**Product**
A four-axis SCARA robot with a sealed protective cover, for pick-and-place and light pressing in clean rooms.

**Who needs it and why**
A firm that rents out small assembly cells. Units change site every few months, get knocked and come back dirty. Open robots shed grease on the product.

**Goals**
- 3 kg payload, 400 mm reach; short presses of 150 N downward
- Shoulder and elbow ±125°, stroke 140 mm, tool ±270°
- 600°/s at shoulder and elbow, 1.5 m/s lift, 2,500°/s at the tool
- Top-speed swings are made with the tool raised
- Repeatability ±0.02 mm
- Clean room ISO class 5 (ISO 14644-1)

**Limits**
- 24 kg at most, so that it can be carried between cells
- 720 mm high at most; foot within 160 x 160 mm
- Nothing may go below the table top

**Must fit**
- Table: four M8 bolts on a 120 mm square, two 6 mm pins 120 mm apart
- Tools that clamp on a 20 mm shaft and take three 4 mm air tubes
- Our controller cabinet: 200 V servo outputs, 24 V brake output, stop circuit
- For the user on the arm: one 6 mm and two 4 mm air lines, four inputs, four outputs
- The site's suction line, 6 mm tube

**Rental needs**
- With servo power off the load must not drop; an operator can free the lift at the arm
- Keeps its zero for 12 months unplugged
- The cover's wearing parts are changed in 30 minutes without opening the arm

**Volume and cost**
- 2,000 a year
- Factory cost at most €4,500 without controller

**Our means**
Own machining, sheet metal, assembly and test; suppliers for castings, forgings, extrusions, mouldings, rubber, printing, electronics and drive components.

The designer's answer:

## What the arm has to bear

Link masses are estimates: first arm 2.9 kg, second arm 8.2 kg, spindle (quill) with its spline nut and swivel 1.3 kg, payload 3 kg.

- **Shoulder inertia, arm straight:** about 1.5 kg m². Reaching 600°/s in half of a 250° range needs 25 rad/s², so 38 N m.
- **Elbow:** it must hold the second arm while the shoulder accelerates. At the shoulder's 73 N m peak that is 0.64 kg m² x 49 rad/s² = 31 N m. Bent to 90°, with the shoulder at 600°/s, it holds 0.2 x (8.2 x 0.1 + 4.3 x 0.2) x 10.5² = 37 N m. If the shoulder still ramps up at 25 rad/s², 0.3 x 25 = 8 N m come on top.
- **Fast swing:** with both joints at their top speeds, 3 kg pull outward with 3 x (12.6² + 26.2²) x 0.2 = 507 N.
- **Table:** second arm, quill and load together pull with about 1.5 kN, some 0.3 m up. With the weights, the foot sees about 500 N m of overturning.

## Which parts should move up and down

| Choice | Option | At the brief's limits | Result |
|---|---|---|---|
| Lift | Whole arm on a column | 15.4 kg, 151 N just to hold | loses |
| | Quill only | 4.3 kg at most, 42 N | chosen |
| Tool turning | Motor on a slide | 0.8 kg more to lift, and cables that flex in the clean cover | loses |
| | Screw and spline on one shaft | both motors stay still | chosen |
| Joint gearing | Planetary, 3' backlash | 400 x 0.00087 = 0.35 mm at the tool | misses ±0.02 mm |
| | Strain wave, 50 to 1 | no backlash in the teeth | chosen |
| Spindle seal | Lip ring | the shaft's grooves run through it | leaks |
| | Bellows | static joints only, plus a swivel | chosen |
| Arm body | Milled from bar | 325 x 128 x 64 mm is 7.2 kg of metal for under 2.9 kg | too dear |
| | Gravity die casting | one die serves 2,000 a year | chosen |

## Two joints from one stack

Both joints share a layout: a turned housing, a bolted crossed roller bearing 35 x 95 x 15, a cup-type strain wave set and a motor adapter. The cost aim decides this. We buy bare gear sets instead of closed reducers, and bearing and adapter are common to both joints.

The elbow stack hangs upside down in a pocket of the first arm. The two stacks overlap by 41 mm in height; end to end, everything above would stand 41 mm higher.

The weights put 44 N m on the shoulder bearing. The fast swing adds 1.5 kN at no more than 100 mm from its plane, 150 N m. On the 66 mm roller track that makes 2 x 194 / 0.066 + 1,500 = 7.4 kN, against a static rating of 22.3 kN.

## Four drives against their loads

All motors reach 6,500 rpm.

| Axis | Drive | Speed given | Effort needed / peak given |
|---|---|---|---|
| Shoulder | 400 W, 50 to 1 | 720°/s at 6,000 rpm | 38 / 73 N m |
| Elbow | 200 W, 50 to 1 | 780°/s at 6,500 rpm | 37 / 44 N m |
| Lift | 100 W, belt 24 to 32, lead 25 mm | 1.8 m/s at 5,760 rpm | about 220 / 285 N |
| Roll | 100 W, 5 to 1, belt 24 to 44 | 3,000°/s at 4,580 rpm | 4.5 / 8 N m |

The lift's need is 110 N for the mass and about as much to spin nut, pulleys and rotor. The roll's assumes 3 kg at a 50 mm radius of gyration, brought to speed in 90°.

The screw nut must turn with the roll, or the quill would climb. With both axes at full speed the lift motor runs at 6,430 rpm, just inside its limit.

A 150 N press takes 150 x 0.025 / 2π / 1.33 / 0.9 = 0.50 N m from a motor rated at 0.32, so it can only be short. The 0.5 N m brake on the lift motor holds 0.5 x 1.33 x 2π / 0.025 = 168 N against 42 N. Shoulder and elbow turn about vertical lines and need no brake against dropping. The roll does matter: round the held screw nut, the load could wind itself down. It puts 42 x 0.025 / 2π / (1.83 x 5) = 0.018 N m on the roll motor, about half of the gearhead's estimated drag.

The quill is 20 mm outside, as the tools demand, with a 14 mm bore for their tubes. Fully raised, its tip is 89 mm below the spline nut. With the load's centre 50 mm lower still, the moment is 507 N x 139 mm = 70 N m. Counting only the metal inside the spline grooves, that is about 220 MPa. Whether the nut's balls bear it is to be tested.

## Keeping the grease in

Bellows, cap and second arm form one room, which the suction line keeps below room pressure. A zirconia bearing at the bellows' foot lets the quill turn without twisting it. The eight folds close to 8 x 4 = 32 mm; the stroke leaves about 37 mm, an estimate to be tested.

At 1.8 m/s the bellows pumps about 7 L/s. The air passes forward to the nose and back through a 36 x 8 mm slot into the arm. What the suction doesn't take leaves by a 1 micron filter.

The quill's top rises to 592 mm and its tubes loop over above that, so the cap ends at 640 mm. A 57 mm foot under the base leaves the lowered quill 1 mm above the table.

## Materials and processes

| Pieces | Material | Process, and what it asks |
|---|---|---|
| Foot, base, cable box, first arm, second arm bed | A356 | gravity die cast, seats milled; drafted pockets, a sand core in the first arm |
| Reducer housings, motor adapters, nut adapter, nut pulleys | 6061-T6 | turned; seats on one axis |
| Nut housing; lift pillars | 6061-T6 | milled; sawn and drilled |
| Output hubs, stop collars | C45 | turned; the hub's seal track ground |
| Clamp rings, motor and brake plates, connector and conduit plates, user panel, tie plate, plug bracket | S235 | laser cut, the last three also bent |
| Elbow lid | 5052-H32 | laser cut |
| Arm cover, rear cover, shoulder lid | ABS | injection moulded; even walls and draft |
| Cap, bellows mounts, collar halves and lock | PA6 | injection moulded, bearing seats cut |
| Bellows | silicone | moulded over a core |
| Gaskets; grommets, pads, plug, slit seals, comb | foam; NBR | die or laser cut |
| Two boards | FR4 | routed |

Motors, gearhead, gear sets, bearings, screw-spline, brake, belts, connectors and fittings are bought.

## One conduit past two joints

Ten lines run in one 20 mm conduit from the cable box over to the second arm: six cables, an earth core and three tubes. They take 135 of its 227 mm², 59%. Earth core and tubes lie between motor power and signals. Every line ends in a plug, lug or push-in fitting, so a damaged loom is changed whole. A clip and a tie plate take its pull.

## Building it and getting back in

Each joint is built on the bench, bearing first and motor last. The base drive drops into the column through a 92 mm bore. The second arm gets its elbow drive, nuts, belts and brake before it meets the first arm. The user panel then goes on with the loom, and the covers follow.

The arm cover has a slot at the rear and lifts off past the conduit. For a new bellows, the tool comes off and the quill is raised. A retaining ring and a lock ring come off at the bottom; swivel and bellows then slide down.

## Check against the brief

| Target | Verdict |
|---|---|
| 3 kg, 400 mm | reach met; 3 kg at top speed to be tested on the spline nut |
| 150 N press | met for short presses; continuous force is 96 N |
| Ranges | met for each axis by itself: ±142°, ±145°, 164 mm, ±360°; missed in combination behind the base, where the folded second arm meets the conduit and the bellows meets the cable box, so we have the controller bar that area, and also the foot's corners, which the lowered bellows can meet with the elbow past 139°; the buyer has yet to say whether the cells can spare these places |
| Speeds | met by calculation for one joint at a time, for which we have the controller ease off the shoulder's ramp near top speed with the elbow bent (37 + 8 N m would pass the elbow's 44); missed with shoulder and elbow together at 600°/s, turning the same way through a 90° bend, which takes 0.34 x 3 x 10.5² = 112 N m at the shoulder; we have the controller hold the pair to 450°/s there (112 x 0.75² = 63 N m, which leaves a margin for the estimated masses). Is that enough for the buyer, or is a larger shoulder gear set, with a motor that gives 112 x 10.5 = about 1,200 W for a moment, worth its weight and price? |
| ±0.02 mm | to be tested |
| ISO class 5 | missed until a finer filter, and an O-ring round the swivel bearing, hold back what fast upstrokes push out, then to be tested |
| 24 kg | met: 21 kg |
| 720 mm; 160 mm foot; table top | met: 640 mm; 140 mm; 1 mm clear within the stroke |
| Table, tool, controller, air, signals, suction line | met: bolt holes on a 120 mm square, pin holes 120 mm apart; 27 mm of free 20 mm shaft with three 4 mm tubes; sockets for 200 V, 24 V and encoders; one 6 mm and two 4 mm unions; 12 pins for the eight signals and their supply; a 6 mm suction elbow, whose tube still needs a guide past the joints |
| Load held, lift freed by hand | missed until the roll is braked, then to be tested: the brake holds the screw nut, but only the gearhead's drag holds the roll, and drag falls as gears run in, so the roll needs a spring-applied brake too, for which user panel and covers must rise, as only 5 mm are free above the roll motor; the release button needs 24 V |
| 12 months unplugged | met by calculation with a fresh cell: 2,400 mAh / 0.2 mA = 16 months |
| Cover parts in 30 minutes | bellows and swivel: arm stays shut; time to be tested; missed for the filter, which sits in the rear cover from inside, so its larger successor must go in from outside |
| 2,000 a year | dies and moulds serve it; whether our machining, assembly and test manage 2,000 / 250 = 8 a day is to be worked out |
| €4,500 | not costed; served by bare gear sets, shared joint parts and die castings; suppliers' prices must be added up before release |
| Knocks, dirt, carrying | not shown: covers and bellows need knock and cleaning tests, and the arms a bracket that holds them on the way |

Weak spots, of which we accept the second:

- The shoulder's end stops take a slow overrun only. At full speed the arm carries ½ x 1.5 x 12.6² = 119 J, and the rubber sleeves are renewed after such a crash. An arm that breaks past its stops can strike someone, and over the sleeves' 3 mm of rubber 119 J mean about 40 kN. The stops need a longer cushion, for which the 17° beyond the brief's ±125° leave room, and screws and lugs sized to halt the arm at full speed, which may make base and arm heavier. The elbow's stops have the same sleeves, where ½ x 0.3 x 13.6² = 28 J mean about 9 kN, and need the same cure.
- The elbow motor has no speed in reserve at 780°/s.
- On fast upstrokes some air leaves through the filter, which doesn't stop the finest particles. A finer element must replace it, with 0.007 / 0.05 = 0.14 m² of paper for the bellows' 7 L/s at the 0.05 m/s usual in such filters. That is about twelve times today's area, so the rear cover must grow, and a test must show that the bellows don't balloon.
- PA6 swells when damp, so the swivel bearing is held by a lip and a 0.7 mm barb, not by its fit. The gap that opens round it can let dust out past the filter, so the seat needs an O-ring.

## Unbraked roll, weak stops, fine dust

The model that follows has none of these cures yet. Roll brake and end stops hold up its release because they guard people, and filter and O-ring because the robot is meant for clean rooms. The speed limit and the barred places belong to the controller, but the buyer's answers on both must also come before release, since a larger gear set and motor would change the shoulder, and more room to swing would change conduit, cable box and foot.

design.py (build123d, millimetres) builds the pieces and their assembly, and ends with product, the parts list, where each made piece names the folder of its shop programs. Its other words: bodies: what moves as one, the first standing still; joins: how the copies of a body hold; joints: a tree, each at 0 in the pose drawn; stops: copies that meet at the end of a range; couples: gears, screws, belts and cables; springs: their two ends; cables: drawn only; order: each copy with the way it comes from, and how far; show: about six seconds of the product at work; stands: false if it is held, hung or bolted down; mounted: what a wall, door or bench holds; yearly: how many are made in a year; spec: the ratings, loads, sizes and flows of such a product; drives: what moves each axis; tools: tool points with their payload; unit: two parts of one bought reducer or screw. Part 1 of 5:

FILE: design.py
"""Four-axis SCARA robot, 400 mm reach and 3 kg payload, with a sealed cover over its quill.

The arms point along -y. Castings, covers and plates have their origin on their joint's axis at
floor level, so that a height is the same number in the piece and in the robot.
"""

import functools
import math

from build123d import *


UPPER_ARM, FOREARM = 200, 200
SHOULDER_RANGE, ELBOW_RANGE, ROLL_RANGE = 142, 145, 360
LIFT_DOWN, LIFT_UP = 4, 160  # 164 of stroke with the cover kit
FIT = 0.02  # play of a pilot, taken off the shaft
GRIP = 0.04  # interference of a press fit
LEAD_IN = 0.5

# ISO metric coarse threads, ISO 273 holes and ISO 4762 heads
PITCH = {3: 0.5, 4: 0.7, 5: 0.8, 8: 1.25}
CLEAR = {3: 3.4, 4: 4.5, 5: 5.5, 8: 9}
HEAD = {3: 5.5, 4: 7, 5: 8.5, 8: 13}
HEX_KEY = {3: 2.5, 4: 3, 5: 4, 8: 6}
SUNK_HEAD = 2.24  # ISO 10642, in diameters
KEY_4, KEY_3 = dict(w=4, length=10, shaft=2.5, hub=1.8), dict(w=3, length=16, shaft=1.8, hub=1.4)  # DIN 6885 A, with the depths of their keyways

# Riser foot
FOOT_W, FOOT_TOP_W, FOOT_R, FOOT_H = 140, 138, 8, 57
FOOT_WALL, FOOT_DECK, FOOT_BOSS_R = 7, 11, 11
FLOOR_BOLTS, BASE_SCREWS = 120, 92  # squares
TABLE_PIN_D, TABLE_PIN_DEPTH, TABLE_PIN_X, TABLE_PIN_BOSS_R = 6, 10, 60, 8  # two H7 holes locate the robot on its table
DOWEL_D, DOWEL_L, DOWEL_AT, DOWEL_DEPTH = 5, 12, (41, -57), 6.5
DOWEL_SEAT = 4.98  # an undersize dowel reamer, for a press fit in the foot
DOWEL_FLOAT = 1  # in the base the second dowel stands in a slot that points at the first
JOINT_DOWEL_D, JOINT_DOWEL_SEAT = 4, 3.98  # clock each joint's housing and hub
ZERO_NOTCH_W, ZERO_NOTCH_DEPTH = 4, 3  # two face each other across a joint at its zero, for a 4 x 8 setting key
SPOT_D, SPOT_DEPTH = 11, 1.6  # spot faces under M5 heads

# Base
FLANGE_LOW, FLANGE_TOP, FLANGE_W = 63, 73, 138.4
RELIEF_W, RELIEF_FROM, RELIEF_R = 74, 64, 5
COLUMN_R, COLUMN_TOP_R, COLUMN_TOP, COLUMN_BLEND, COLUMN_EDGE = 66.4, 63, 231, 2.5, 2
COLUMN_WALL, COLUMN_DECK = 8, 12
NECK_W, NECK_TOP_W, NECK_FACE, NECK_TOP = 85, 79, 84, 215
NECK_ROOM, NECK_BAY, NECK_WALL, NECK_MID = (54, 128), (66, 96), 9, 139
WINDOW, WINDOW_R = (46, 84), 9  # the shoulder motor's cables pass here
BOX_SCREWS = (67, 108)

# Cable box and its plates
BOX_W, BOX_LOW, BOX_TOP, BOX_BACK, BOX_R, BOX_EDGE = 109, 59, 218, 153, 10, 4
BOX_WALL, BOX_FRONT, BOX_ROOF, BOX_BOSS_R = 5.5, 7, 8, 6
BACK_SCREWS, BACK_T = (93, 143), 4
BOX_MID = (BOX_LOW + BOX_TOP) / 2
PLATE_T = 4
CONDUIT_Y, CONDUIT_D, CONDUIT_HOLE, CONDUIT_RISE, CONDUIT_BOW, CONDUIT_CROWN = 108, 20, 34, (0, 108, 455), (0, 69, 553), (0, -32, 591)
CONDUIT_PLATE, CONDUIT_PLATE_Y, CONDUIT_SCREWS = (80, 56), 115, (64, 38)
MAIN_SOCKETS = [(-21, 88), (21, 88)]  # x and height: motor power, encoders
BACK_SIGNAL, BACK_AIR_6, BACK_AIR_4 = (-33, 120), (-10, 120), [(12, 120), (32, 120)]
EARTH_AT, BOX_EARTHS = (0, 76), [(-13, 84), (0, 84), (13, 84)]  # the plate's earth screw; the castings' own, for supply, plate and arm
BATTERY_BOARD, BATTERY_BOARD_Z, BATTERY_BOARD_HOLES = (72, 34), 153, (63, 25)
HOLDER_AT, CELL_D, CELL_L, HOLDER_FLOOR, CELL_CAP_THREAD = (33, 188), 14.3, 50.3, 2, 17  # IEC 60086 size AA
BATTERY_PLUGS = dict(controller=(14, -9), shoulder=(-14, -9), arm=(-12, 9), cells=(22, 9))
BOARD_T, BOARD_PLUG_H, CLINCH_H, CLINCH_D = 1.6, 6, 10, 4.2

# What holds and parts the harness
SHEET_T, SHEET_BEND_R = 2, 2
BRACKET_X, BRACKET_W, BRACKET_SHELF, BRACKET_FLANGE, BRACKET_Z, BRACKET_SCREWS = 33, 24, 39, 30, 135, (12, 24)  # the screws' places below the shelf
ARM_LINK, SHOULDER_LINK = dict(ways=18, at=(5, 22)), dict(ways=6, at=(-5, 14))  # in-line connectors, and their places on the shelf
LINK_PITCH, LINK_W, LINK_L, LINK_PLUG_L, LINK_TANG, LINK_BARB, LINK_PLAY = 3, 7, 16, 8, 7, 0.5, 0.2
SIGNAL_PLUG_D, SIGNAL_PLUG_L, SIGNAL_PLUG_THREAD = 14.5, 36, 7
LEAD_CLIP, PAIR_CLIP, BUNDLE_CLIP = dict(d=4, w=10, t=1.2, hole=4.4), dict(d=7, w=10, t=1.2, hole=4.4), dict(d=16, w=12, t=1.4, hole=5.3)
CLIP_REACH, CLIP_GAP = 8, 0.2  # from the loop to the screw, and between the legs
BUNDLE_CLIP_AT, BUNDLE_SPACER, CLIP_WASHER = (-16, 192), (5.3, 10, 10), (5.3, 10, 1)
PANEL_CLIP_AT, ROLL_CLIP_AT, PILLAR_CLIP_AT = (31, -100), (36, -71), (-15, 24)  # the last on the pillar's side
TIE_PLATE, TIE_SCREWS, TIE_SPACER = (42, 11), (17, 19), (3.2, 6, 6)  # from the arm gland's axis
TONGUE_Y, TONGUE_W, TONGUE_L, TONGUE_WAIST = 8.5, 12, 18, (8, 6)
TIE_Z, TIE_Y, TIED_Y, POST_TIE_Z = -22, 1.9, 0.5, 388  # the middles of the tie and of the bundle in it
POST_TIE_ANGLE, POST_TIE_SHIFT = 210, 1.8  # toward the lead, which lies on a flat of the post
BUNDLE_TIE, POST_TIE = dict(d=19, w=4.8, t=1.3, head=(8, 7.9, 5.6)), dict(d=12.4, w=2.5, t=1, head=(5, 4.7, 3.6))

# Joint stack, shared by shoulder and elbow: z = 0 is the bearing's seat, +z the output
BEARING_BORE, BEARING_D, BEARING_W, BEARING_TRACK = 35, 95, 15, 66
BEARING_INNER_PCD, BEARING_OUTER_PCD, BEARING_SINK = 45, 83, 4.4
BEARING_GRIP = 0.015  # the hub's journal is m5
HOUSING_D, HOUSING_LIP, HOUSING_RELIEF = 100, 4, 0.5
SEAL_SHAFT, SEAL_D, SEAL_W, SEAL_FLOOR, SEAL_LEAD_IN = 32, 42, 4, -4.7, 1  # a radial lip seal in the housing runs on the hub
WEB_BORE, WEB_LOW = 38, -5.8  # the shoulder on which it stops
HOUSING_FLANGE, HOUSING_SEAT, SPLINE_SEAT, HOUSING_END, HOUSING_PILOT = -22, -29, -28.5, -42.5, 92
HUB_D, HUB_T, HUB_PILOT, HUB_PILOT_L, HUB_NOSE_L = 60, 6, 30, 4, 3.5
ADAPTER_D, ADAPTER_T, ADAPTER_PILOT, ADAPTER_PILOT_L, ADAPTER_PCD = 91, 14, 70, 2.5, 83
O_RING_CORD, O_RING_WIDTH, O_RING_DEPTH = 1.5, 2.2, 1.2
CUP_BOSS_T, CLAMP_RING_T, SHIM_T, RATIO = 4, 2, 0.2, 50
# drop: from the cup's face to the circular spline's seat; size 20 asks for 21.5 +0.6, size 17 for 20 +0.5
SHOULDER_SET = dict(size=20, od=70, w=7.5, pcd=62, pitch_d=50.8, drop=21.8, boss=32, bore=16, boss_pcd=24, boss_n=8, hub=21,
                    room=53, flange=116, flange_pcd=108, flange_tapped=False)
ELBOW_SET = dict(size=17, od=60, w=6.5, pcd=54, pitch_d=43.2, drop=20.2, boss=27.2, bore=11, boss_pcd=19, boss_n=6, hub=19,
                 room=46, flange=113, flange_pcd=105, flange_tapped=True)
CAM_END, CAM_L = SPLINE_SEAT - 0.3, 12
MOTOR_SEAT = HOUSING_END - ADAPTER_T
SHOULDER_Z, ELBOW_Z = COLUMN_TOP - HOUSING_SEAT, 261

# Servo motors: z = 0 is the flange's face, the shaft points up
LARGE_FRAME = dict(side=60, flange=7, pilot=50, pilot_l=3, pcd=70, screws=4, shaft=14, encoder=24)
SMALL_FRAME = dict(side=40, flange=6, pilot=30, pilot_l=2.5, pcd=46, screws=2, shaft=8, encoder=22)
SHOULDER_MOTOR_L, ELBOW_MOTOR_L, SMALL_MOTOR_L = 100, 72.5, 63
JOINT_SHAFT_L, STUB_D, SMALL_SHAFT_L, SHAFT_FLAT = 27.5, 11, 25, 3.5  # the small frame's standard shaft is 8 x 25
PLUG, PLUG_TANG, POWER_SOCKET = (14, 10, 10), (9, 5, 6), 13
GEARHEAD_L, GEARHEAD_FLANGE, GEARHEAD_PCD, GEARHEAD_RATIO = 45, 58, 50, 5
GEARHEAD_SHAFT_D, GEARHEAD_SHAFT_L, GEARHEAD_KEY_Z = 10, 32, 15
SUN_D, SUN_SCREW_Z, SUN_SCREW_L = 16, -29, 4

# First arm
ARM_LOW, ARM_LEDGE, ARM_TOP, ARM_WAIST_TOP, ELBOW_LOW, ELBOW_TOP = 233, 280, 296, 259, 224.5, 263
SHOULDER_R, ELBOW_R, WAIST_R, ARM_EDGE, ARM_LOW_EDGE, ELBOW_EDGE, ELBOW_EDGE_R, ELBOW_TOP_EDGE = 64, 61.5, 150, 4, 2.5, 8, 6, 1
ARM_FALL, ARM_FALL_R = (-25, -115), 120
# height, half width, front, rear, and fullness at the front and at the rear of the dome over the shoulder; its flat cheeks clear the folded second arm
DOME_ROWS = [(255, 46, 96, 58, 2, 2), (268, 55, 76, 61, 1.9, 2), (280, 57, 60, 61.5, 1.65, 2.2), (288, 52, 52, 59.5, 1.7, 2.6), (294, 45.5, 47, 56, 1.9, 3.1), (296, 42, 44.5, 52, 2, 3.3)]
ARM_WALL, ARM_CORE_R, ARM_PILLAR_D = 5.5, 3, 18  # the waist is a closed box
SHOULDER_PORT, SHOULDER_PORT_AT, ELBOW_PORT, ELBOW_PORT_Z = (16, 13), (21, 254), (40, 7), 249.5  # its sand core is held through these
FLANGE_ROOM, STACK_ROOM, BEARING_ROOM, HUB_ROOM, ARM_WEB, ARM_WASHER = (118, 11), 102, 96.6, 61, 7, (4.3, 9, 0.8)
TURRET_R, TURRET_TOP_R, TURRET_KNEE, TURRET_TOP, TURRET_BOSS_D = 52.4, 48.5, 276.5, 283, 72.3  # under the dome
DOME_WALL, DOME_GAP, DOME_TOE, DOME_TOE_R = 2, 0.3, 73, 28  # the dome is a lid whose edge lies in the crease; its toe ends in a land
DOME_RING, DOME_RING_T, DOME_RING_ROOT, DOME_GROOVE_Z, DOME_GROOVE_D, DOME_GROOVE_W = 72.7, 1.4, 0.8, 284.5, 70.1, 2  # the lid's ring grips an O-ring on the turret's boss
ELBOW_LID_D, ELBOW_LID_T, LID_PLAY, ELBOW_LID_ROOM, ELBOW_LID_PCD, ELBOW_LID_BOSS_R = 100, 3, 0.4, 95, 87, 5  # flush in the drum's underside
STOP_R, STOP_BOSS_D, SHOULDER_STOP_Z, ELBOW_STOP_Z, STOP_THREAD = 76, 16, 224, 275, 13.5  # M8 heads meet a sleeved one
SHOULDER_STOP_ANGLE, ELBOW_STOP_ANGLE, BUFFER = 24, 22.6, (12.7, 19, 8)  # from the middle line: they meet at 143.9 and 145.3 degrees
ELBOW_BOSS_D = (26, 19)  # at its root and its top

# Second arm: bed and cover, from the elbow's axis
SKIRT_LOW, SKIRT_R, BED_LOW, SEAM, ROOF = 265, 61, 284, 307, 454
HEAD_R, HEAD_SIDE_R, HEAD_FRONT, HEAD_CORNER = 62, 2000, 251, 24
BED_DRAFT, COVER_DRAFT, FRONT_LEAN, COVER_WALL = 1.5, 2.5, 4.5, 3
CROWN_Z, CROWN_R, CROWN_SIDE_R, CROWN_TURN, CROWN_FRONT, CROWN_EDGE = 375, 52.5, 800, 6, 244, 12
LEDGE, LEDGE_R, LEDGE_EDGE = [(75, 378), (34, 380.5), (-108, 357), (-136, 385.5), (-260, 376.4)], 20, 2.5  # the step round the cover, from behind
SLOPE, SLOPE_R, SLOPE_FROM, BROW_R = 39, 125, -108, 5
BROW_BACK = -230  # under the nose a brow fills the step, as a seat for the cap's gasket
REAR_SLOPE, REAR_FROM, REAR_R = 30, -26, 13
BED_FLOOR, BED_RIM, LIP_INSET, LIP_H = 298, 5.3, 3.4, 3
FOAM_T, FOAM_GAP, LAND_D = 2, 1.4, 9  # closed-cell foam is squeezed by 30 %, down to a land round each screw
SEAM_GASKET_INSET, BED_LEDGE = 0.3, SEAM - FOAM_GAP
PANEL_FOAM_T, PANEL_GAP = 3, 2  # between cover and user panel
SKIRT_ROOM, QUILL_HOLE = 114, 50
SLOT_W, SLOT_DRAFT, SLOT_PLAY = 45, 0.6, 0.3  # the cover's slot for the conduit, at the seam
REAR_COVER_FROM, REAR_SCREW_FROM = 20.5, 27.6  # from the gland's axis, down the slope
REAR_LAP, REAR_LAP_T, REAR_RIB, REAR_DRAFT, REAR_DRAFT_FROM = 5, 2, 4, 0.6, 30
FILTER, FILTER_Y, FILTER_Z, FILTER_RIM, FILTER_PLEATS = (34, 44, 16), 36, 347, 2, 15  # the arm's breather, in the rear cover
GRILLE_SLOT, GRILLE_SLOTS, GRILLE_PITCH = (28, 4.5), 6, 7
BED_EARTH = (46, -66)
GUARD_R, GUARD_LOW = 28.5, 262
VENT, VENT_Y = (36, 8), 37  # from the bellows into the arm, behind the quill; the guard is cut away to the same width
MOTOR_WELL, MOTOR_WELL_Y, MOTOR_WELL_FLOOR = (50, 56), -128, 288

# Ball screw and spline, 20 mm but for the tip
QUILL_D, QUILL_BORE, QUILL_TIP, QUILL_TOP, LEAD = 20, 14, 5, 432, 25
GROOVE_R, GROOVE_FROM = 1.3, 56  # the grooves are long enough for 200 of stroke without the cover kit
TOOL_FLAT_FROM, TOOL_FLAT_L, TOOL_FLAT_DEPTH = 3, 14, 1  # on the far side
TOOL_TUBE_D, TOOL_TUBE_PCD, QUILL_PLUG_D, QUILL_BUSH = 4, 6.6, 14.5, (12, 20, 9, 1)  # the bush: bore, flange, length, flange's thickness
NUT_D, NUT_FLANGE, NUT_FLANGE_T, NUT_RING_L, NUT_PCD = 48, 64, 6, 21, 56  # the compact series, whose 20 mm shaft runs in the rings of the standard 16 mm size
NUT_SPIGOT, NUT_SPIGOT_L, NUT_TAIL, NUT_PULLEY_PCD = 39.5, 11, 32, 31
SCREW_NUT_L, SPLINE_NUT_L = 45, 59
SPLINE_NUT_Z, SCREW_NUT_Z = 296, 375  # the seats of their flanges
SPLINE_NUT_TOP = SPLINE_NUT_Z + NUT_FLANGE_T + NUT_SPIGOT_L
SCREW_NUT_LOW = SCREW_NUT_Z - NUT_SPIGOT_L
STOP_D, STOP_T, STOP_SLIT, STOP_SCREW_X, STOP_SEAT, PAD_D, PAD_T = 38, 12, 1.5, 14.5, 4.5, 32, 4
UPPER_PAD_Z = SCREW_NUT_LOW + SCREW_NUT_L + LIFT_DOWN
LOWER_PAD_Z = SPLINE_NUT_TOP - SPLINE_NUT_L - LIFT_UP - PAD_T

# Nut housing and adapter, from the quill's axis
TOWER_R, TOWER_BORE_R, TOWER_TOP_R, TOWER_TOP_BORE_R = 45.5, 38, 40, 29.5
TOWER_BORE_STEP, TOWER_STEP, TOWER_TOP, TOWER_BACK, TOWER_FRONT, TOWER_TOP_FRONT = 330, 338, 369.5, 12, 42, 36.5
TOWER_FOOT_PCD, TOWER_TOP_PCD, TOWER_SCREW_ANGLES = 83.5, 72, (43, 95)
NUT_ADAPTER_PILOT, NUT_ADAPTER_PILOT_L, NUT_ADAPTER_BORE, NUT_ADAPTER_LIP = 63, 1.5, 44, 2

# Belts, HTD 5M
BELT_PITCH, BELT_BACK, BELT_LAND = 5, 1.17, 0.57
BELT_TOOTH = [(0.6, 1.95), (1.25, 1.4), (1.5, 0.6), (1.6, 0.2), (1.95, 0)]  # half width and depth
PULLEY_GROOVE, PULLEY_GROOVE_DEPTH, PULLEY_TIP_R = 3.05, 2.15, 0.5
PULLEY_BOSS, PULLEY_BOSS_L, PULLEY_BORE = 40, 6, 22
MOTOR_TEETH, MOTOR_PULLEY_FLANGE = 24, 43
SET_SCREW_L, SET_SCREW_TIPS = 6, {0: SHAFT_FLAT, 90: SMALL_FRAME["shaft"] / 2}  # by angle: one on the flat, one on the round
CLAMP_HUB_D, CLAMP_HUB_L, HUB_SLIT, HUB_SCREW_X, HUB_SCREW_SEAT = 28, 8.5, 1, -9, 3.5  # of the roll motor's pulley
LIFT_BELT = dict(teeth=58, nut=32, width=9, z=362.5)
ROLL_BELT = dict(teeth=87, nut=44, width=15, z=317.5)

# Motor plates, brake, board and user panel
LIFT_PLATE_Z, LIFT_PLATE, LIFT_SCREWS = 352, (90, 50), (78, 28)
PILLAR, PILLAR_SCREWS, PILLAR_FOOT = (12, 44), 10, 8
BRAKE_PLATE_Z, BRAKE_PLATE, BRAKE_POSTS, BRAKE_BORE = 371, (66, 48), (56, 16), 18
BRAKE_D, BRAKE_L, BRAKE_PCD, BRAKE_FLANGE, BRAKE_DISC, BRAKE_ARMATURE, BRAKE_GAP = 46, 25, 40, 3, 4, 2.5, 0.1
BRAKE_HUB_D, BRAKE_HUB_LOW, BRAKE_HUB_TOP, BRAKE_SQUARE, BRAKE_SQUARE_PLAY, BRAKE_SET_Z = 16, -6.5, 8, 12, 0.15, -2.5
ARM_BOARD, ARM_BOARD_Z = (66, 44), 410
ARM_PLUGS = dict(harness=(-8, 0), elbow=(15.5, 0), roll=(12, 15), lift=(-15, -15), brake=(2, -15), button=(18, -15))
ROLL_PLATE_Z, ROLL_PLATE, ROLL_POSTS, ROLL_POSTS_Y = 328, (82, 62), (68, 34), -71
LIFT_SLACK, ROLL_SLACK, BELT_TAKE_UP = 8, 3, 1  # how far a plate slides toward the quill, and back past its place
POST_HEX, POST_STUD = 8, 8
PANEL_TOP, PANEL_W, PANEL_FLAP_W, PANEL_FLAP = ROOF - COVER_WALL - PANEL_GAP, 82, 52, 74
GLAND_FROM_EDGE, GLAND_THREAD, GLAND_PITCH, GLAND_HEX = 40, 32, 1.5, 36  # M32 x 1.5
GLAND_BODY_H, GLAND_NUT_H, GUARD_L, GUARD_D = 14, 25, 101, (33, 26)
GUARD_SLOTS, GUARD_SLOT_W, GUARD_PITCH, GUARD_BRIDGE, GUARD_TURN = 13, 4.2, 6.7, 9, -35
GLAND_THREAD_L, GUARD_NECK, GUARD_BEAD = 10, (28, 8), (29.4, 3)
GROMMET_SEAT, GROMMET_D, GROMMET_T, GROMMET_PCD, GROMMET_PINCH, GROMMET_SLIT = 26, 26.8, 4, 17.5, 0.15, 0.3
GLAND_BORE, GLAND_LIP = 23, 1.5  # a lip shuts the grommet in
# jacketed, flex-rated ETFE cables and three tubes: 135 mm2, 59 % of the conduit's 17 mm bore; earth core and tubes lie between power and signals
HARNESS, BUNDLE_PCD = dict(elbow=4.2, earth=2.2, brake=3, encoders=4.4, user=4.2, air_a=4, air_b=4, roll=4.2, lift=4.2, air=6), 12.4
ENCODER_LEAD, PAIR_LEAD, PIGTAILS, CONDUIT_END = 4, 3, dict(arm=6, shoulder=4.8), 17
GUARD_END = GLAND_BODY_H + GLAND_NUT_H + GUARD_L
PANEL_AIR_4, PANEL_AIR_6, PANEL_SIGNAL = [(-28, -40), (-11, -40)], (8, -40), (-29, -71)
PANEL_BUTTON, COVER_SCREW = (28, -40), (30, -71)
UNION_4 = dict(thread=10, pitch=1, flats=12, nose=9, nose_l=12, tail=13, bore=4.2)
UNION_6 = dict(thread=12, pitch=1, flats=14, nose=11, nose_l=13, tail=13, bore=6.2)
SIGNAL_SOCKET = dict(thread=12, pitch=1, flats=14, nose=13, nose_l=22, tail=16, bore=9)
MAIN_SOCKET = dict(thread=25, pitch=1.5, flats=30, nose=23, nose_l=22, tail=16, bore=19)
BUTTON = dict(thread=12, pitch=1, flats=14, nose=12, nose_l=5, tail=18, bore=9)
CELL_HOLDER = dict(thread=20, pitch=1, flats=24, nose=21, nose_l=24, tail=38, bore=14.8)
GLAND_NUT = dict(thread=GLAND_THREAD, pitch=GLAND_PITCH, flats=GLAND_HEX)
PANEL_NUT_T, PORT_RING = 3, (10.2, 14, 1)

# Cover kit: the cap with its nose, from the elbow's axis
KIT_WALL, KIT_DRAFT = 2.5, 0.5
CAP_FOAM_T, CAP_GAP, CAP_GASKET_INSET, CAP_GASKET_WINDOW, CAP_GASKET_BAR = 3, 1.9, 0.4, 48, (-104, -121)  # a U of closed-cell foam under the cap's rim
SADDLE_W, SADDLE_EDGE = 62, 5  # at the nose's sole
LIP_W, LIP_BACK, LIP_T, SADDLE_BACK, SADDLE_TOP, SADDLE_FALL = 58, -92, 3, -115, 495, [(-134, 495), (-190, 460)]
LIP_TOP = ROOF + CAP_GAP + LIP_T
NOSE_FRONT, NOSE_KNEE, NOSE_KNEE_R, NOSE_SLOPE = -267.5, (-267, 379), 12, 42
CAP_LOW, CAP_R, CAP_BACK, CAP_BACK_R, CAP_TOP, CAP_BEVEL_FROM, CAP_BEVEL, CAP_EDGE, CAP_BLEND = 400, 27, 57, 13, 640, 8, 32, 4, 8
LIP_SCREW, FRONT_SCREW = (20, -98), (17, -238)
WELL_D, WELL_WALL, WELL_SEAT, COVER_BOSS_D, COVER_BOSS_HOLE = 8, 2, 397, 9.5, (5, 10)  # the front screws lie sunk in the slope, over bosses of the cover
CAP_PORTS, CAP_REAR_PORT, PORT_HOLE = [(-142, 469), (-171, 453.5)], (-17, 477), 10.2
COMB_Y, COMB_TOP, COMB_T, COMB_PITCH, COMB_FRONT = -157, 520, 4, 9, 7  # holds the tool tubes upright at the middle of the stroke
VACUUM_Y, VACUUM_HOLE, VACUUM_NUT = -253.5, 13.5, dict(thread=13.16, pitch=1.337, flats=17)  # G1/4
VACUUM_OUTLET, VACUUM_TURN = (27, 13), -12  # the outlet's reach and height; the elbow swivels

# Cover kit: mounts, bellows and swivel, from the quill's axis
MOUNT_D, MOUNT_T, MOUNT_BORE, MOUNT_BLEND, MOUNT_EDGE, MOUNT_DRAFT = 99, 9, 59, 6, 1.5, 1
MOUNT_TOP = BED_LOW - FOAM_GAP
MOUNT_LOW = MOUNT_TOP - MOUNT_T
MOUNT_SCREW_R, MOUNT_SCREW_ANGLE, MOUNT_SINK = 42, 20, 2.5  # two on each side; their heads stand out under the rim
HEAD_ROOM, MOUNT_BOSS_D, MOUNT_GASKET_W = 9, 12.5, 5
BELLOWS_D, BELLOWS_ROOT_D, BELLOWS_WALL, FOLDS, FOLD_R = 85, 60, 1, 8, 2  # crests and roots close to 2 x FOLD_R: 32 in all, where the stroke leaves 37
BELLOWS_LOW, BELLOWS_HIGH, FIRST_FOLD, FOLD_PITCH = 47, 270.6, 62, 24.2
BOWL_KNEE, BOWL_R = (41, 256), 14  # the last fold opens in a bowl under the upper mount
UPPER_NECK, LOWER_NECK, CUFF_T, CUFF_STRETCH, BEAD = 64, 72, 3, 0.8, (0.8, 1.5, 2.5)  # each cuff is stretched into a groove behind its neck's bead: height, land and lead-in
SLEEVE_T = 2  # the lower cuff is a sleeve inside the skirt
LOWER_MOUNT_LOW, LOWER_MOUNT_BORE, CONE_TOP, CONE_ANGLE = 33, 64, 42, 45
BARB, BARB_Z, BARB_RAMP = 0.7, 53.1, 2.4  # catches the bearing's face, and still holds when the nylon has swollen; the mount is warmed to take it in
SWIVEL_BORE, SWIVEL_D, SWIVEL_W, SWIVEL_Z = 45, 68, 12, 41  # 6909
CLAMP_LOW, CLAMP_HEAD_D, CLAMP_HEAD_H, CLAMP_GAP, CLAMP_SCREW_Y, CLAMP_SEAT = 32, 50, 18, 0.3, 16.5, 7.5
CLAMP_WALL, CLAMP_BOSS_D, CLAMP_INSERT_BOSS = 2.5, 9, 8.5
SLIT_SEAL_H, SLIT_SEAL_T, SLIT_SEAL_GAP = 3, 1.5, 1.2
LOCK_T, CIRCLIP_T, CIRCLIP_GROOVE, CIRCLIP_PLAY = 3, 1.75, 42.5, 0.4  # DIN 471 45

UP, DOWN = (Align.CENTER, Align.CENTER, Align.MIN), (Align.CENTER, Align.CENTER, Align.MAX)
FLIP = Rot(0, 180, 0)


# ---------------------------------------------------------------- places and common features

def tan(angle):
    return math.tan(math.radians(angle))


def polar(radius, angle, centre=(0, 0)):
    return centre[0] + radius * math.cos(math.radians(angle)), centre[1] + radius * math.sin(math.radians(angle))


def circle_of(pcd, count, start=0, centre=(0, 0)):
    return [polar(pcd / 2, start + 360 * k / count, centre) for k in range(count)]


def corners_of(size, centre=(0, 0)):
    return [(centre[0] + i * size[0] / 2, centre[1] + j * size[1] / 2) for i, j in ((1, 1), (-1, 1), (-1, -1), (1, -1))]


def both_sides(*points):
    return [(side * x, y) for x, y in points for side in (1, -1)]


def level(z):
    return Plane.XY.offset(z)


def upright(y):
    """The plane at y that looks to the rear; its sketch runs along -x and up."""
    return Plane((0, y, 0), x_dir=(-1, 0, 0), z_dir=(0, 1, 0))


def above(points, z):
    return [Pos(x, y, z) for x, y in points]


def below(points, z):
    return [Pos(x, y, z) * FLIP for x, y in points]


def behind(points, y):
    return [Pos(x, y, z) * Rot(-90, 0, 0) for x, z in points]


def radial(radius, angle, z):
    return Rot(0, 0, angle) * Pos(radius, 0, z) * Rot(0, 90, 0)


def bore(places, d, depth, mode=Mode.SUBTRACT):
    with Locations(*places):
        Cylinder(d / 2, depth, align=DOWN, mode=mode)


def tap(places, d, depth):
    """A blind thread; the tap drill goes three pitches deeper."""
    bore(places, d, depth)
    bore(places, d - PITCH[d], depth + 3 * PITCH[d])


def countersink(places, d, depth):
    with Locations(*places):
        Cone(CLEAR[d] / 2, SUNK_HEAD * d / 2, (SUNK_HEAD * d - CLEAR[d]) / 2, align=DOWN, mode=Mode.SUBTRACT)
    bore(places, CLEAR[d], depth)


def seat(place, d, depth):
    """A bore with a lead-in at its mouth."""
    bore([place], d, depth)
    with Locations(place):
        Cone(d / 2, d / 2 + LEAD_IN, LEAD_IN, align=DOWN, mode=Mode.SUBTRACT)


def notch(ends, width, depth):
    """A milled slot between two places on one face."""
    with BuildSketch(Plane(ends[0])) as slot:
        SlotCenterPoint((0, 0), tuple((ends[0].inverse() * ends[1]).position / 2)[:2], width)
    extrude(slot.sketch.translate((ends[1].position - ends[0].position) / 2), amount=-depth, mode=Mode.SUBTRACT)


def rod(d, z0, z1, mode=Mode.ADD):
    with Locations((0, 0, min(z0, z1))):
        Cylinder(d / 2, abs(z1 - z0), align=UP, mode=mode)


def hexagon(flats, z0, z1, mode=Mode.ADD):
    with BuildSketch(level(z0)) as outline:
        RegularPolygon(flats / 2, 6, major_radius=False)
    extrude(outline.sketch, amount=z1 - z0, mode=mode)


def slab(plane, size, radius, centre=(0, 0)):
    with BuildSketch(plane) as outline:
        with Locations(centre):
            RectangleRounded(*size, radius)
    return outline.sketch


def broken(corners):
    """A turned outline (r, z); a corner with a third number is chamfered by that much."""
    points = []
    for k, (r, z, *size) in enumerate(corners):
        for other in (corners[k - 1], corners[(k + 1) % len(corners)]) if size else ():
            far = math.dist((r, z), other[:2])
            points.append((r + (other[0] - r) * size[0] / far, z + (other[1] - z) * size[0] / far))
        if not size:
            points.append((r, z))
    return points


def half_section(corners):
    with BuildSketch(Plane.XZ) as section:
        Polygon(*broken(corners), align=None)
    return section.sketch


def rounded(plane, corners):
    """An outline on a plane; a corner with a third number is rounded to that radius."""
    with BuildSketch(plane) as outline:
        Polygon(*(c[:2] for c in corners), align=None)
        for u, v, *radius in corners:
            if radius:
                fillet(outline.vertices().sort_by_distance((u, v, 0))[0], radius[0])
    return outline.sketch


def side_outline(corners):
    return rounded(Plane.YZ, corners)


def crest(part, over):
    """The edges above a height where a roof meets a wall."""
    roofs = [f for f in part.faces() if f.normal_at().Z > 0.3]
    return [e for e in part.edges() if e.bounding_box().min.Z > over and sum(e in f.edges() for f in roofs) == 1]


def belt_centres(belt):
    """The distance between the pulleys at which the belt is taut."""
    r1, r2 = (n * BELT_PITCH / (2 * math.pi) for n in (belt["nut"], MOTOR_TEETH))
    centres = belt["teeth"] * BELT_PITCH / 4
    for _ in range(20):
        a = math.asin((r1 - r2) / centres)
        centres = (belt["teeth"] * BELT_PITCH - r1 * (math.pi + 2 * a) - r2 * (math.pi - 2 * a)) / (2 * math.cos(a))
    return centres


QUILL = (0, -FOREARM)
LIFT_AXIS, ROLL_AXIS = (0, belt_centres(LIFT_BELT) - FOREARM), (0, belt_centres(ROLL_BELT) - FOREARM)
FLOOR_HOLES, BASE_HOLES = corners_of((FLOOR_BOLTS, FLOOR_BOLTS)), corners_of((BASE_SCREWS, BASE_SCREWS))
DOWELS, TABLE_PINS = [DOWEL_AT, (-DOWEL_AT[0], -DOWEL_AT[1])], both_sides((TABLE_PIN_X, 0))
DOWEL_SLOT = below([tuple(Vector(DOWELS[1]) + Vector(DOWELS[1]).normalized() * way * DOWEL_FLOAT)[:2] for way in (-1, 1)], FOOT_H)
BOX_FLOOR, BRACKET_HOLES = NECK_FACE + BOX_FRONT, [(BRACKET_X, BRACKET_Z - down) for down in BRACKET_SCREWS]
BOX_HOLES, BACK_HOLES = corners_of(BOX_SCREWS, (0, NECK_MID)), corners_of(BACK_SCREWS, (0, BOX_MID))
CONDUIT_HOLES = corners_of(CONDUIT_SCREWS, (0, CONDUIT_PLATE_Y))
CLINCH_HOLES = corners_of(BATTERY_BOARD_HOLES, (0, BATTERY_BOARD_Z))
BASE_STOPS, BED_STOPS = both_sides(polar(STOP_R, 90 - SHOULDER_STOP_ANGLE)), both_sides(polar(STOP_R, ELBOW_STOP_ANGLE - 90))
SHOULDER_BUFFER, ELBOW_BUFFER = [(0, -STOP_R)], [(0, STOP_R - UPPER_ARM)]
OUTPUT_HOLES, BEARING_HOLES = circle_of(BEARING_INNER_PCD, 8), circle_of(BEARING_OUTER_PCD, 8, 22.5)
ADAPTER_HOLES, HUB_DOWEL = circle_of(ADAPTER_PCD, 4), polar(BEARING_INNER_PCD / 2, 22.5)
BASE_DOWEL, BED_DOWEL = (SHOULDER_SET["flange_pcd"] / 2, 0), (-ELBOW_SET["flange_pcd"] / 2, 0)
ARM_DOWELS = [HUB_DOWEL, (-HUB_DOWEL[0], HUB_DOWEL[1] - UPPER_ARM)]
ZERO_LINE = [(0, SHOULDER_R + ZERO_NOTCH_W), (0, STACK_ROOM / 2 - ZERO_NOTCH_W)]  # from outside inward: behind the shoulder, and in front of the elbow
BASE_NOTCH, SHOULDER_NOTCH = above([ZERO_LINE[0], (0, (SHOULDER_SET["flange"] + ZERO_NOTCH_W) / 2)], COLUMN_TOP), below(ZERO_LINE, ARM_LOW)
ELBOW_NOTCH, BED_NOTCH = above([(x, -UPPER_ARM - y) for x, y in ZERO_LINE], ELBOW_TOP), below([(x, -y) for x, y in ZERO_LINE], SKIRT_LOW)
ELBOW_LID_HOLES = circle_of(ELBOW_LID_PCD, 3, 30)
NUT_HOLES, PULLEY_HOLES = circle_of(NUT_PCD, 6), circle_of(NUT_PULLEY_PCD, 4, 45)
TOWER_FOOT_HOLES = both_sides(*(polar(TOWER_FOOT_PCD / 2, a - 90) for a in TOWER_SCREW_ANGLES))
TOWER_TOP_HOLES = both_sides(*(polar(TOWER_TOP_PCD / 2, a - 90) for a in TOWER_SCREW_ANGLES))
PILLAR_Y = LIFT_AXIS[1] - (LIFT_SLACK - BELT_TAKE_UP) / 2
LIFT_PLATE_HOLES, PILLAR_HOLES = corners_of(LIFT_SCREWS, (0, PILLAR_Y)), corners_of((LIFT_SCREWS[0], PILLAR_SCREWS), (0, PILLAR_Y))
BRAKE_POST_HOLES = corners_of(BRAKE_POSTS, LIFT_AXIS)
ROLL_POST_HOLES = corners_of(ROLL_POSTS, (0, ROLL_POSTS_Y))
BRAKE_HOLES, GEARHEAD_HOLES = circle_of(BRAKE_PCD, 3, 90), circle_of(GEARHEAD_PCD, 4)
LIP_HOLES, FRONT_HOLES = both_sides(LIP_SCREW), both_sides(FRONT_SCREW)
MOUNT_HOLES = corners_of(polar(2 * MOUNT_SCREW_R, MOUNT_SCREW_ANGLE))
GROMMET_HOLES, BUNDLE = (dict(zip(HARNESS, [*circle_of(pcd, len(HARNESS) - 1, 30), (0, 0)])) for pcd in (GROMMET_PCD, BUNDLE_PCD))
TOOL_TUBES, COMB_HOLES = circle_of(TOOL_TUBE_PCD, 3, 30), [(k * COMB_PITCH, COMB_Y) for k in (1, -1, 0)]
PANEL_FITTINGS = [*((p, UNION_4) for p in PANEL_AIR_4), (PANEL_AIR_6, UNION_6), (PANEL_SIGNAL, SIGNAL_SOCKET), (PANEL_BUTTON, BUTTON)]
BACK_FITTINGS = [*((p, UNION_4) for p in BACK_AIR_4), (BACK_AIR_6, UNION_6), (BACK_SIGNAL, SIGNAL_SOCKET), *((p, MAIN_SOCKET) for p in MAIN_SOCKETS),
                 (HOLDER_AT, CELL_HOLDER)]
GLAND_PLACE = Pos(0, REAR_FROM, ROOF) * Rot(-REAR_SLOPE, 0, 0) * Pos(0, GLAND_FROM_EDGE, PANEL_TOP - ROOF)  # on the user panel, so that the cover comes off by itself
REAR_LAND_PLACE, TIE_SCREW_PLACES = GLAND_PLACE * Pos(0, REAR_SCREW_FROM, 0), [GLAND_PLACE * Pos(*spot, 0) for spot in both_sides(TIE_SCREWS)]
REAR_SCREW_PLACE, COVER_HOLES = REAR_LAND_PLACE * Pos(0, 0, ROOF - PANEL_TOP), [COVER_SCREW, *LIP_HOLES]
VACUUM_PLACE = Pos(0, VACUUM_Y, NOSE_KNEE[1] + (VACUUM_Y - NOSE_KNEE[0]) * tan(NOSE_SLOPE)) * Rot(NOSE_SLOPE, 0, 0)
PORT_PLACES = [*(Pos((z - BED_LOW) * tan(KIT_DRAFT) - SADDLE_W / 2, y, z) * Rot(0, KIT_DRAFT - 90, 0) for y, z in CAP_PORTS),
               Pos(CAP_REAR_PORT[0], SADDLE_BACK - (CAP_REAR_PORT[1] - ROOF) * tan(KIT_DRAFT), CAP_REAR_PORT[1]) * Rot(KIT_DRAFT - 90, 0, 0)]


def round_about(centre, points):
    return [(centre[0] + x, centre[1] + y) for x, y in points]


def motor_holes(frame):
    return circle_of(frame["pcd"], frame["screws"], 45)


def flange_holes(gear):
    return circle_of(gear["flange_pcd"], 8, 22.5)


def cup_face(gear):
    return SPLINE_SEAT + gear["drop"]


def flange_dowel(gear):
    return gear["flange_pcd"] / 2, 0


# ---------------------------------------------------------------- foot, base and cable box

def cored_outline(plane, size, bosses, boss_r, inset, pins=()):
    """A cast pocket's outline, with a screw boss in each corner and a boss for each locating pin."""
    with BuildSketch(plane) as outline:
        with Locations(tuple(sum(v) / 4 for v in zip(*bosses))):
            Rectangle(size[0] - 2 * inset, size[1] - 2 * inset)
        with Locations(*bosses):
            Circle(boss_r + inset, mode=Mode.SUBTRACT)
        for pin in pins:
            with Locations(pin):
                Circle(TABLE_PIN_BOSS_R + inset, mode=Mode.SUBTRACT)
        fillet(outline.vertices(), 5)
    return outline.sketch


@functools.cache
def foot_room():
    depth, room = FOOT_H - FOOT_DECK, (FOOT_W - 2 * FOOT_WALL,) * 2
    with BuildPart() as pocket:
        loft([cored_outline(level(z), room, FLOOR_HOLES, FOOT_BOSS_R, z * tan(2), TABLE_PINS) for z in (0, depth)], ruled=True)
        fillet(pocket.faces().sort_by(Axis.Z)[-1].edges(), 3)
    return pocket.part


def foot_outside():
    with BuildPart() as foot:
        loft([slab(level(0), (FOOT_W, FOOT_W), FOOT_R), slab(level(FOOT_H), (FOOT_TOP_W, FOOT_TOP_W), FOOT_R - 1)], ruled=True)
    return foot.part


def dowel_holes(places, d, depth=DOWEL_DEPTH):
    bore(places, d, depth)
    bore(places, round(d - 0.2, 1), depth + 1)


def make_foot():
    with BuildPart() as foot:
        add(foot_outside())
        add(foot_room(), mode=Mode.SUBTRACT)
        bore(above(FLOOR_HOLES, FOOT_H), CLEAR[8], FOOT_H)
        bore(above(BASE_HOLES, FOOT_H), CLEAR[5], FOOT_DECK)
        bore(below(BASE_HOLES, 0), SPOT_D, FOOT_H - FOOT_DECK + SPOT_DEPTH)
        dowel_holes(above(DOWELS, FOOT_H), DOWEL_SEAT)
        dowel_holes(below(TABLE_PINS, 0), TABLE_PIN_D, TABLE_PIN_DEPTH)
    return foot.part


@functools.cache
def base_outside():
    with BuildPart() as base:
        loft([slab(level(z), (w, w), FOOT_R - (FOOT_W - w) / 2) for z, w in ((FOOT_H, FOOT_TOP_W), (FLANGE_LOW, FLANGE_W), (FLANGE_TOP, FOOT_TOP_W))], ruled=True)
        with BuildSketch(Plane.XZ) as column:
            Polygon((0, FLANGE_LOW), (FOOT_TOP_W / 2 - 0.05, FLANGE_LOW), (FOOT_TOP_W / 2 - 0.05, FLANGE_TOP), (COLUMN_R, FLANGE_TOP), (COLUMN_TOP_R, COLUMN_TOP), (0, COLUMN_TOP), align=None)
            fillet([v for v in column.vertices() if abs(v.X - COLUMN_R) < 0.01], COLUMN_BLEND)
        revolve(axis=Axis.Z)
        for z, w in ((FLANGE_LOW, NECK_W), (NECK_TOP, NECK_TOP_W)):
            with BuildSketch(level(z)):
                Rectangle(w, NECK_FACE, align=(Align.CENTER, Align.MIN))
        loft(ruled=True)
        fillet([e for e in base.edges() if e.length > NECK_TOP / 2 and NECK_FACE / 2 < e.center().Y < COLUMN_TOP_R and abs(e.center().X) > 1], 3)
        for x, y in BASE_STOPS:  # lugs that run into the column
            loft([slab(level(z), (w, w + 14), w / 2 - 0.5, (x, y - 7)) for z, w in ((NECK_TOP - 1, STOP_BOSS_D + 0.6), (SHOULDER_STOP_Z, STOP_BOSS_D))], ruled=True)
    return base.part


@functools.cache
def base_room():
    deck = COLUMN_TOP - COLUMN_DECK
    with BuildPart() as room:
        with Locations((0, 0, FOOT_H)):
            Cone(COLUMN_R - COLUMN_WALL, COLUMN_TOP_R - COLUMN_WALL, deck - FOOT_H, align=UP)
        fillet(room.edges().sort_by(Axis.Z)[-1], 4)
        side = [(NECK_ROOM[0] / 2, NECK_ROOM[1] / 2), (NECK_ROOM[0] / 2, NECK_BAY[1] / 2), (NECK_BAY[0] / 2, NECK_BAY[1] / 2 - 12)]
        side += [(x, -z) for x, z in side[::-1]]
        with BuildSketch(upright(0)) as neck:  # wider between the box's screws, for an even wall
            Polygon(*((way * x, NECK_MID - way * z) for way in (1, -1) for x, z in side), align=None)
            fillet(neck.vertices(), WINDOW_R)
        extrude(amount=NECK_FACE - NECK_WALL)
        fillet(room.faces().sort_by(Axis.Y)[-1].edges(), 3)
    return room.part


def make_base():
    with BuildPart() as base:
        add(base_outside())
        fillet(base.faces().sort_by(Axis.Z)[-1].edges(), COLUMN_EDGE)
        add(base_room(), mode=Mode.SUBTRACT)
        with BuildSketch(level(FOOT_H)):
            with PolarLocations(RELIEF_FROM + 15, 4):
                RectangleRounded(30, RELIEF_W, RELIEF_R)
        extrude(amount=FLANGE_LOW - FOOT_H, mode=Mode.SUBTRACT)
        extrude(slab(upright(NECK_FACE), WINDOW, WINDOW_R, (0, NECK_MID)), amount=-NECK_WALL, mode=Mode.SUBTRACT)
        seat(Pos(0, 0, COLUMN_TOP), HOUSING_PILOT, COLUMN_DECK + 1)
        bore(below(FLOOR_HOLES, FOOT_H), CLEAR[8], FLANGE_TOP - FOOT_H)
        dowel_holes(below(DOWELS[:1], FOOT_H), DOWEL_D)
        notch(DOWEL_SLOT, DOWEL_D, DOWEL_DEPTH)
        tap(below(BASE_HOLES, FOOT_H), 5, 12)
        tap(above(flange_holes(SHOULDER_SET), COLUMN_TOP), 4, 8.5)
        tap(above(BASE_STOPS, SHOULDER_STOP_Z), 8, STOP_THREAD)
        tap(behind(BOX_HOLES, NECK_FACE), 5, 13)
        bore(behind(BOX_EARTHS, NECK_FACE), 4, NECK_WALL)
        dowel_holes(above([BASE_DOWEL], COLUMN_TOP), JOINT_DOWEL_D)
        notch(BASE_NOTCH, ZERO_NOTCH_W, ZERO_NOTCH_DEPTH)
    return base.part


@functools.cache
def box_room():
    depth, room = BOX_BACK - NECK_FACE, (BOX_W - 2 * BOX_WALL, BOX_TOP - BOX_LOW - 2 * BOX_ROOF)
    with BuildPart() as pocket:
        loft([cored_outline(upright(BOX_BACK - y), room, BACK_HOLES, BOX_BOSS_R, y * tan(1.5)) for y in (0, depth - BOX_FRONT)], ruled=True)
        fillet(pocket.faces().sort_by(Axis.Y)[0].edges(), 3)
    return pocket.part


def box_outside():
    with BuildPart() as box:
        for y in (0, BOX_BACK - NECK_FACE):
            with BuildSketch(upright(BOX_BACK - y)):
                with Locations((0, BOX_TOP)):
                    Rectangle(BOX_W - 2 * y * tan(1.1), BOX_TOP - BOX_LOW - y * tan(1.1), align=(Align.CENTER, Align.MAX))
        loft(ruled=True)
        fillet(box.faces().sort_by(Axis.Y)[0].edges().filter_by(Axis.Z), BOX_R)
        fillet([e for e in box.faces().sort_by(Axis.Z)[0].edges() if e.center().Y < BOX_BACK - 1], BOX_EDGE)
    return box.part

def make_cable_box():
    with BuildPart() as box:
        add(box_outside())
        fillet([e for e in box.faces().sort_by(Axis.Z)[-1].edges() if e.center().Y < BOX_BACK - 1], BOX_EDGE)
        add(box_room(), mode=Mode.SUBTRACT)
        extrude(slab(upright(NECK_FACE), WINDOW, WINDOW_R, (0, NECK_MID)), amount=BOX_FRONT, mode=Mode.SUBTRACT)
        bore(behind(BOX_HOLES, BOX_BACK), SPOT_D, BOX_BACK - NECK_FACE - BOX_FRONT + SPOT_DEPTH)
        bore(behind(BOX_HOLES, BOX_FLOOR), CLEAR[5], BOX_FRONT)
        bore(behind(BOX_EARTHS, BOX_FLOOR), CLEAR[4], BOX_FRONT)
        bore(behind(BRACKET_HOLES, BOX_FLOOR), 4, BOX_FRONT)
        bore(behind([BUNDLE_CLIP_AT], BOX_FLOOR), 5, BOX_FRONT)
        tap(behind(BACK_HOLES, BOX_BACK), 4, 9.5)
        bore(above([(0, CONDUIT_Y)], BOX_TOP), CONDUIT_HOLE, BOX_ROOF + 4)
        bore(above(CONDUIT_HOLES, BOX_TOP), 4, BOX_ROOF + 2)
    return box.part


def make_connector_plate():
    face = BOX_BACK + BACK_T
    with BuildPart() as plate:
        extrude(slab(upright(BOX_BACK), (BOX_W - 1, BOX_TOP - BOX_LOW - 1), BOX_EDGE, (0, BOX_MID)), amount=BACK_T)
        bore(behind(BACK_HOLES, face), CLEAR[4], BACK_T)
        for spot, kind in BACK_FITTINGS:
            bore(behind([spot], face), kind["thread"] + 0.3, BACK_T)
        bore(behind(CLINCH_HOLES, face), CLINCH_D, BACK_T)
        bore(behind([EARTH_AT], face), 4, BACK_T)
    return plate.part


def make_conduit_plate():
    with BuildPart() as plate:
        extrude(slab(level(BOX_TOP), CONDUIT_PLATE, 8, (0, CONDUIT_PLATE_Y)), amount=PLATE_T)
        bore(above(CONDUIT_HOLES, BOX_TOP + PLATE_T), CLEAR[4], PLATE_T)
        bore(above([(0, CONDUIT_Y)], BOX_TOP + PLATE_T), GLAND_THREAD, PLATE_T)
    return plate.part


def angle_section(up, along):
    """Sheet bent square, seen from the side: from its outer corner one leg hangs down, the other runs toward +y."""
    return side_outline([(0, 0, SHEET_BEND_R + SHEET_T), (along, 0), (along, -SHEET_T), (SHEET_T, -SHEET_T, SHEET_BEND_R), (SHEET_T, -up), (0, -up)])


def link_size(link, play=0):
    return LINK_W + play, link["ways"] / 2 * LINK_PITCH + 1 + play


def make_plug_bracket():
    with BuildPart() as bracket:  # carries the two connectors at which the motor lines part from the power socket
        extrude(angle_section(BRACKET_FLANGE, BRACKET_SHELF), amount=BRACKET_W / 2, both=True)
        for link in (ARM_LINK, SHOULDER_LINK):
            with Locations(link["at"]):
                Box(*link_size(link, LINK_PLAY), SHEET_T, align=DOWN, mode=Mode.SUBTRACT)
        bore(behind([(0, -down) for down in BRACKET_SCREWS], SHEET_T), CLEAR[4], SHEET_T)
    return bracket.part


def make_battery_board():
    with BuildPart() as board:
        extrude(slab(Plane.XY, BATTERY_BOARD, 2), amount=BOARD_T)
        bore(above(corners_of(BATTERY_BOARD_HOLES), BOARD_T), 3.2, BOARD_T)
    return board.part


# ---------------------------------------------------------------- the joint stack

def housing_outline(gear):
    body, flange, pilot, room = HOUSING_D / 2, gear["flange"] / 2, (HOUSING_PILOT - FIT) / 2, gear["room"] / 2
    mouth, groove, groove_floor = ADAPTER_PILOT / 2, ADAPTER_PILOT / 2 + O_RING_WIDTH, HOUSING_END + O_RING_DEPTH
    web, seal = WEB_BORE / 2, SEAL_D / 2
    step = [] if gear["od"] == ADAPTER_PILOT else [(mouth, HOUSING_END + 3), (gear["od"] / 2, HOUSING_END + 3, LEAD_IN)]
    return [(BEARING_D / 2, HOUSING_LIP, LEAD_IN), (body, HOUSING_LIP, LEAD_IN), (body, HOUSING_FLANGE), (flange, HOUSING_FLANGE, LEAD_IN),
            (flange, HOUSING_SEAT), (pilot, HOUSING_SEAT), (pilot, HOUSING_END, LEAD_IN), (groove, HOUSING_END), (groove, groove_floor),
            (mouth, groove_floor, 0.3), *step, (gear["od"] / 2, SPLINE_SEAT), (room, SPLINE_SEAT, LEAD_IN), (room, WEB_LOW), (web, WEB_LOW), (web, SEAL_FLOOR), (seal, SEAL_FLOOR),
            (seal, -HOUSING_RELIEF, LEAD_IN), (BEARING_TRACK / 2 + 1, -HOUSING_RELIEF), (BEARING_TRACK / 2 + 1, 0), (BEARING_D / 2, 0)]


def make_reducer_housing(gear):
    with BuildPart() as housing:
        revolve(half_section(housing_outline(gear)), axis=Axis.Z)
        tap(above(BEARING_HOLES, 0), 4, 10.5)
        tap(below(circle_of(gear["pcd"], 12), SPLINE_SEAT), 3, 8.5)
        tap(below(ADAPTER_HOLES, HOUSING_END), 4, 12)
        bore(above(flange_holes(gear), HOUSING_FLANGE), 4 if gear["flange_tapped"] else CLEAR[4], HOUSING_FLANGE - HOUSING_SEAT)
        bore(above([flange_dowel(gear)], HOUSING_FLANGE), JOINT_DOWEL_SEAT, HOUSING_FLANGE - HOUSING_SEAT)
    return housing.part


def make_shoulder_housing():
    return make_reducer_housing(SHOULDER_SET)


def make_elbow_housing():
    return make_reducer_housing(ELBOW_SET)


def hub_outline(gear, journal=SEAL_SHAFT):
    top, pilot, shank, nose = BEARING_W + HUB_T, (HUB_PILOT - FIT) / 2, (BEARING_BORE + BEARING_GRIP) / 2, (gear["bore"] - FIT) / 2
    face, tip = cup_face(gear) + SHIM_T, cup_face(gear) - HUB_NOSE_L
    return [(0, top + HUB_PILOT_L), (pilot, top + HUB_PILOT_L, LEAD_IN), (pilot, top), (HUB_D / 2, top, LEAD_IN), (HUB_D / 2, BEARING_W),
            (shank, BEARING_W), (shank, 0, LEAD_IN), (journal / 2, 0), (journal / 2, face, SEAL_LEAD_IN), (nose, face), (nose, tip, LEAD_IN), (0, tip)]


def cup_holes(gear):
    return circle_of(gear["boss_pcd"], gear["boss_n"])


def make_output_hub(gear):
    with BuildPart() as hub:
        revolve(half_section(hub_outline(gear)), axis=Axis.Z)
        bore(above(OUTPUT_HOLES, BEARING_W + HUB_T), CLEAR[4], HUB_T)
        bore(above([HUB_DOWEL], BEARING_W + HUB_T), JOINT_DOWEL_SEAT, HUB_T)
        tap(below(cup_holes(gear), cup_face(gear) + SHIM_T), 3, 7)
    return hub.part


def make_shoulder_hub():
    return make_output_hub(SHOULDER_SET)


def make_elbow_hub():
    return make_output_hub(ELBOW_SET)


def make_cup_ring(gear, thickness):
    """A ring on the flexspline's boss: the clamp ring inside it, or the friction shim outside."""
    with BuildPart() as ring:
        rod(gear["boss"], 0, thickness)
        bore([Pos(0, 0, thickness)], gear["bore"], thickness)
        bore(above(cup_holes(gear), thickness), CLEAR[3], thickness)
    return ring.part


def make_shoulder_clamp_ring():
    return make_cup_ring(SHOULDER_SET, CLAMP_RING_T)


def make_elbow_clamp_ring():
    return make_cup_ring(ELBOW_SET, CLAMP_RING_T)


def adapter_outline():
    hole, pilot, top = LARGE_FRAME["pilot"] / 2, (ADAPTER_PILOT - FIT) / 2, HOUSING_END + ADAPTER_PILOT_L
    return [(hole, top, LEAD_IN), (pilot, top, LEAD_IN), (pilot, HOUSING_END), (ADAPTER_D / 2, HOUSING_END), (ADAPTER_D / 2, MOTOR_SEAT, LEAD_IN),
            (hole + O_RING_WIDTH, MOTOR_SEAT), (hole + O_RING_WIDTH, MOTOR_SEAT + O_RING_DEPTH), (hole, MOTOR_SEAT + O_RING_DEPTH, 0.3)]


def make_motor_adapter():
    with BuildPart() as adapter:
        revolve(half_section(adapter_outline()), axis=Axis.Z)
        bore(below(ADAPTER_HOLES, MOTOR_SEAT), CLEAR[4], ADAPTER_T)
        tap(below(motor_holes(LARGE_FRAME), MOTOR_SEAT), 4, 8.5)
    return adapter.part


def make_bearing_outer_ring():
    inner, vee, mid = BEARING_TRACK / 2 + 0.25, 4.2, BEARING_W / 2
    with BuildPart() as ring:
        revolve(half_section([(inner, 0), (BEARING_D / 2, 0, 0.75), (BEARING_D / 2, BEARING_W, 0.75), (inner, BEARING_W), (inner, mid + vee), (inner + vee, mid), (inner, mid - vee)]), axis=Axis.Z)
        bore(above(BEARING_HOLES, BEARING_W), CLEAR[4], BEARING_W)
        bore(above(BEARING_HOLES, BEARING_W), 8, BEARING_SINK)
    return ring.part


def make_bearing_inner_ring():
    track, vee, mid = BEARING_TRACK / 2, 4.2, BEARING_W / 2
    with BuildPart() as ring:  # the crossed rollers are one ridge on this ring
        revolve(half_section([(BEARING_BORE / 2, 0, 0.75), (track - 0.25, 0), (track - 0.25, mid - vee), (track + 0.15, mid - vee), (track + 0.15 + vee, mid), (track + 0.15, mid + vee),
                              (track - 0.25, mid + vee), (track - 0.25, BEARING_W), (BEARING_BORE / 2, BEARING_W, 0.75)]), axis=Axis.Z)
        bore(above(OUTPUT_HOLES, BEARING_W), 4, BEARING_W)
    return ring.part
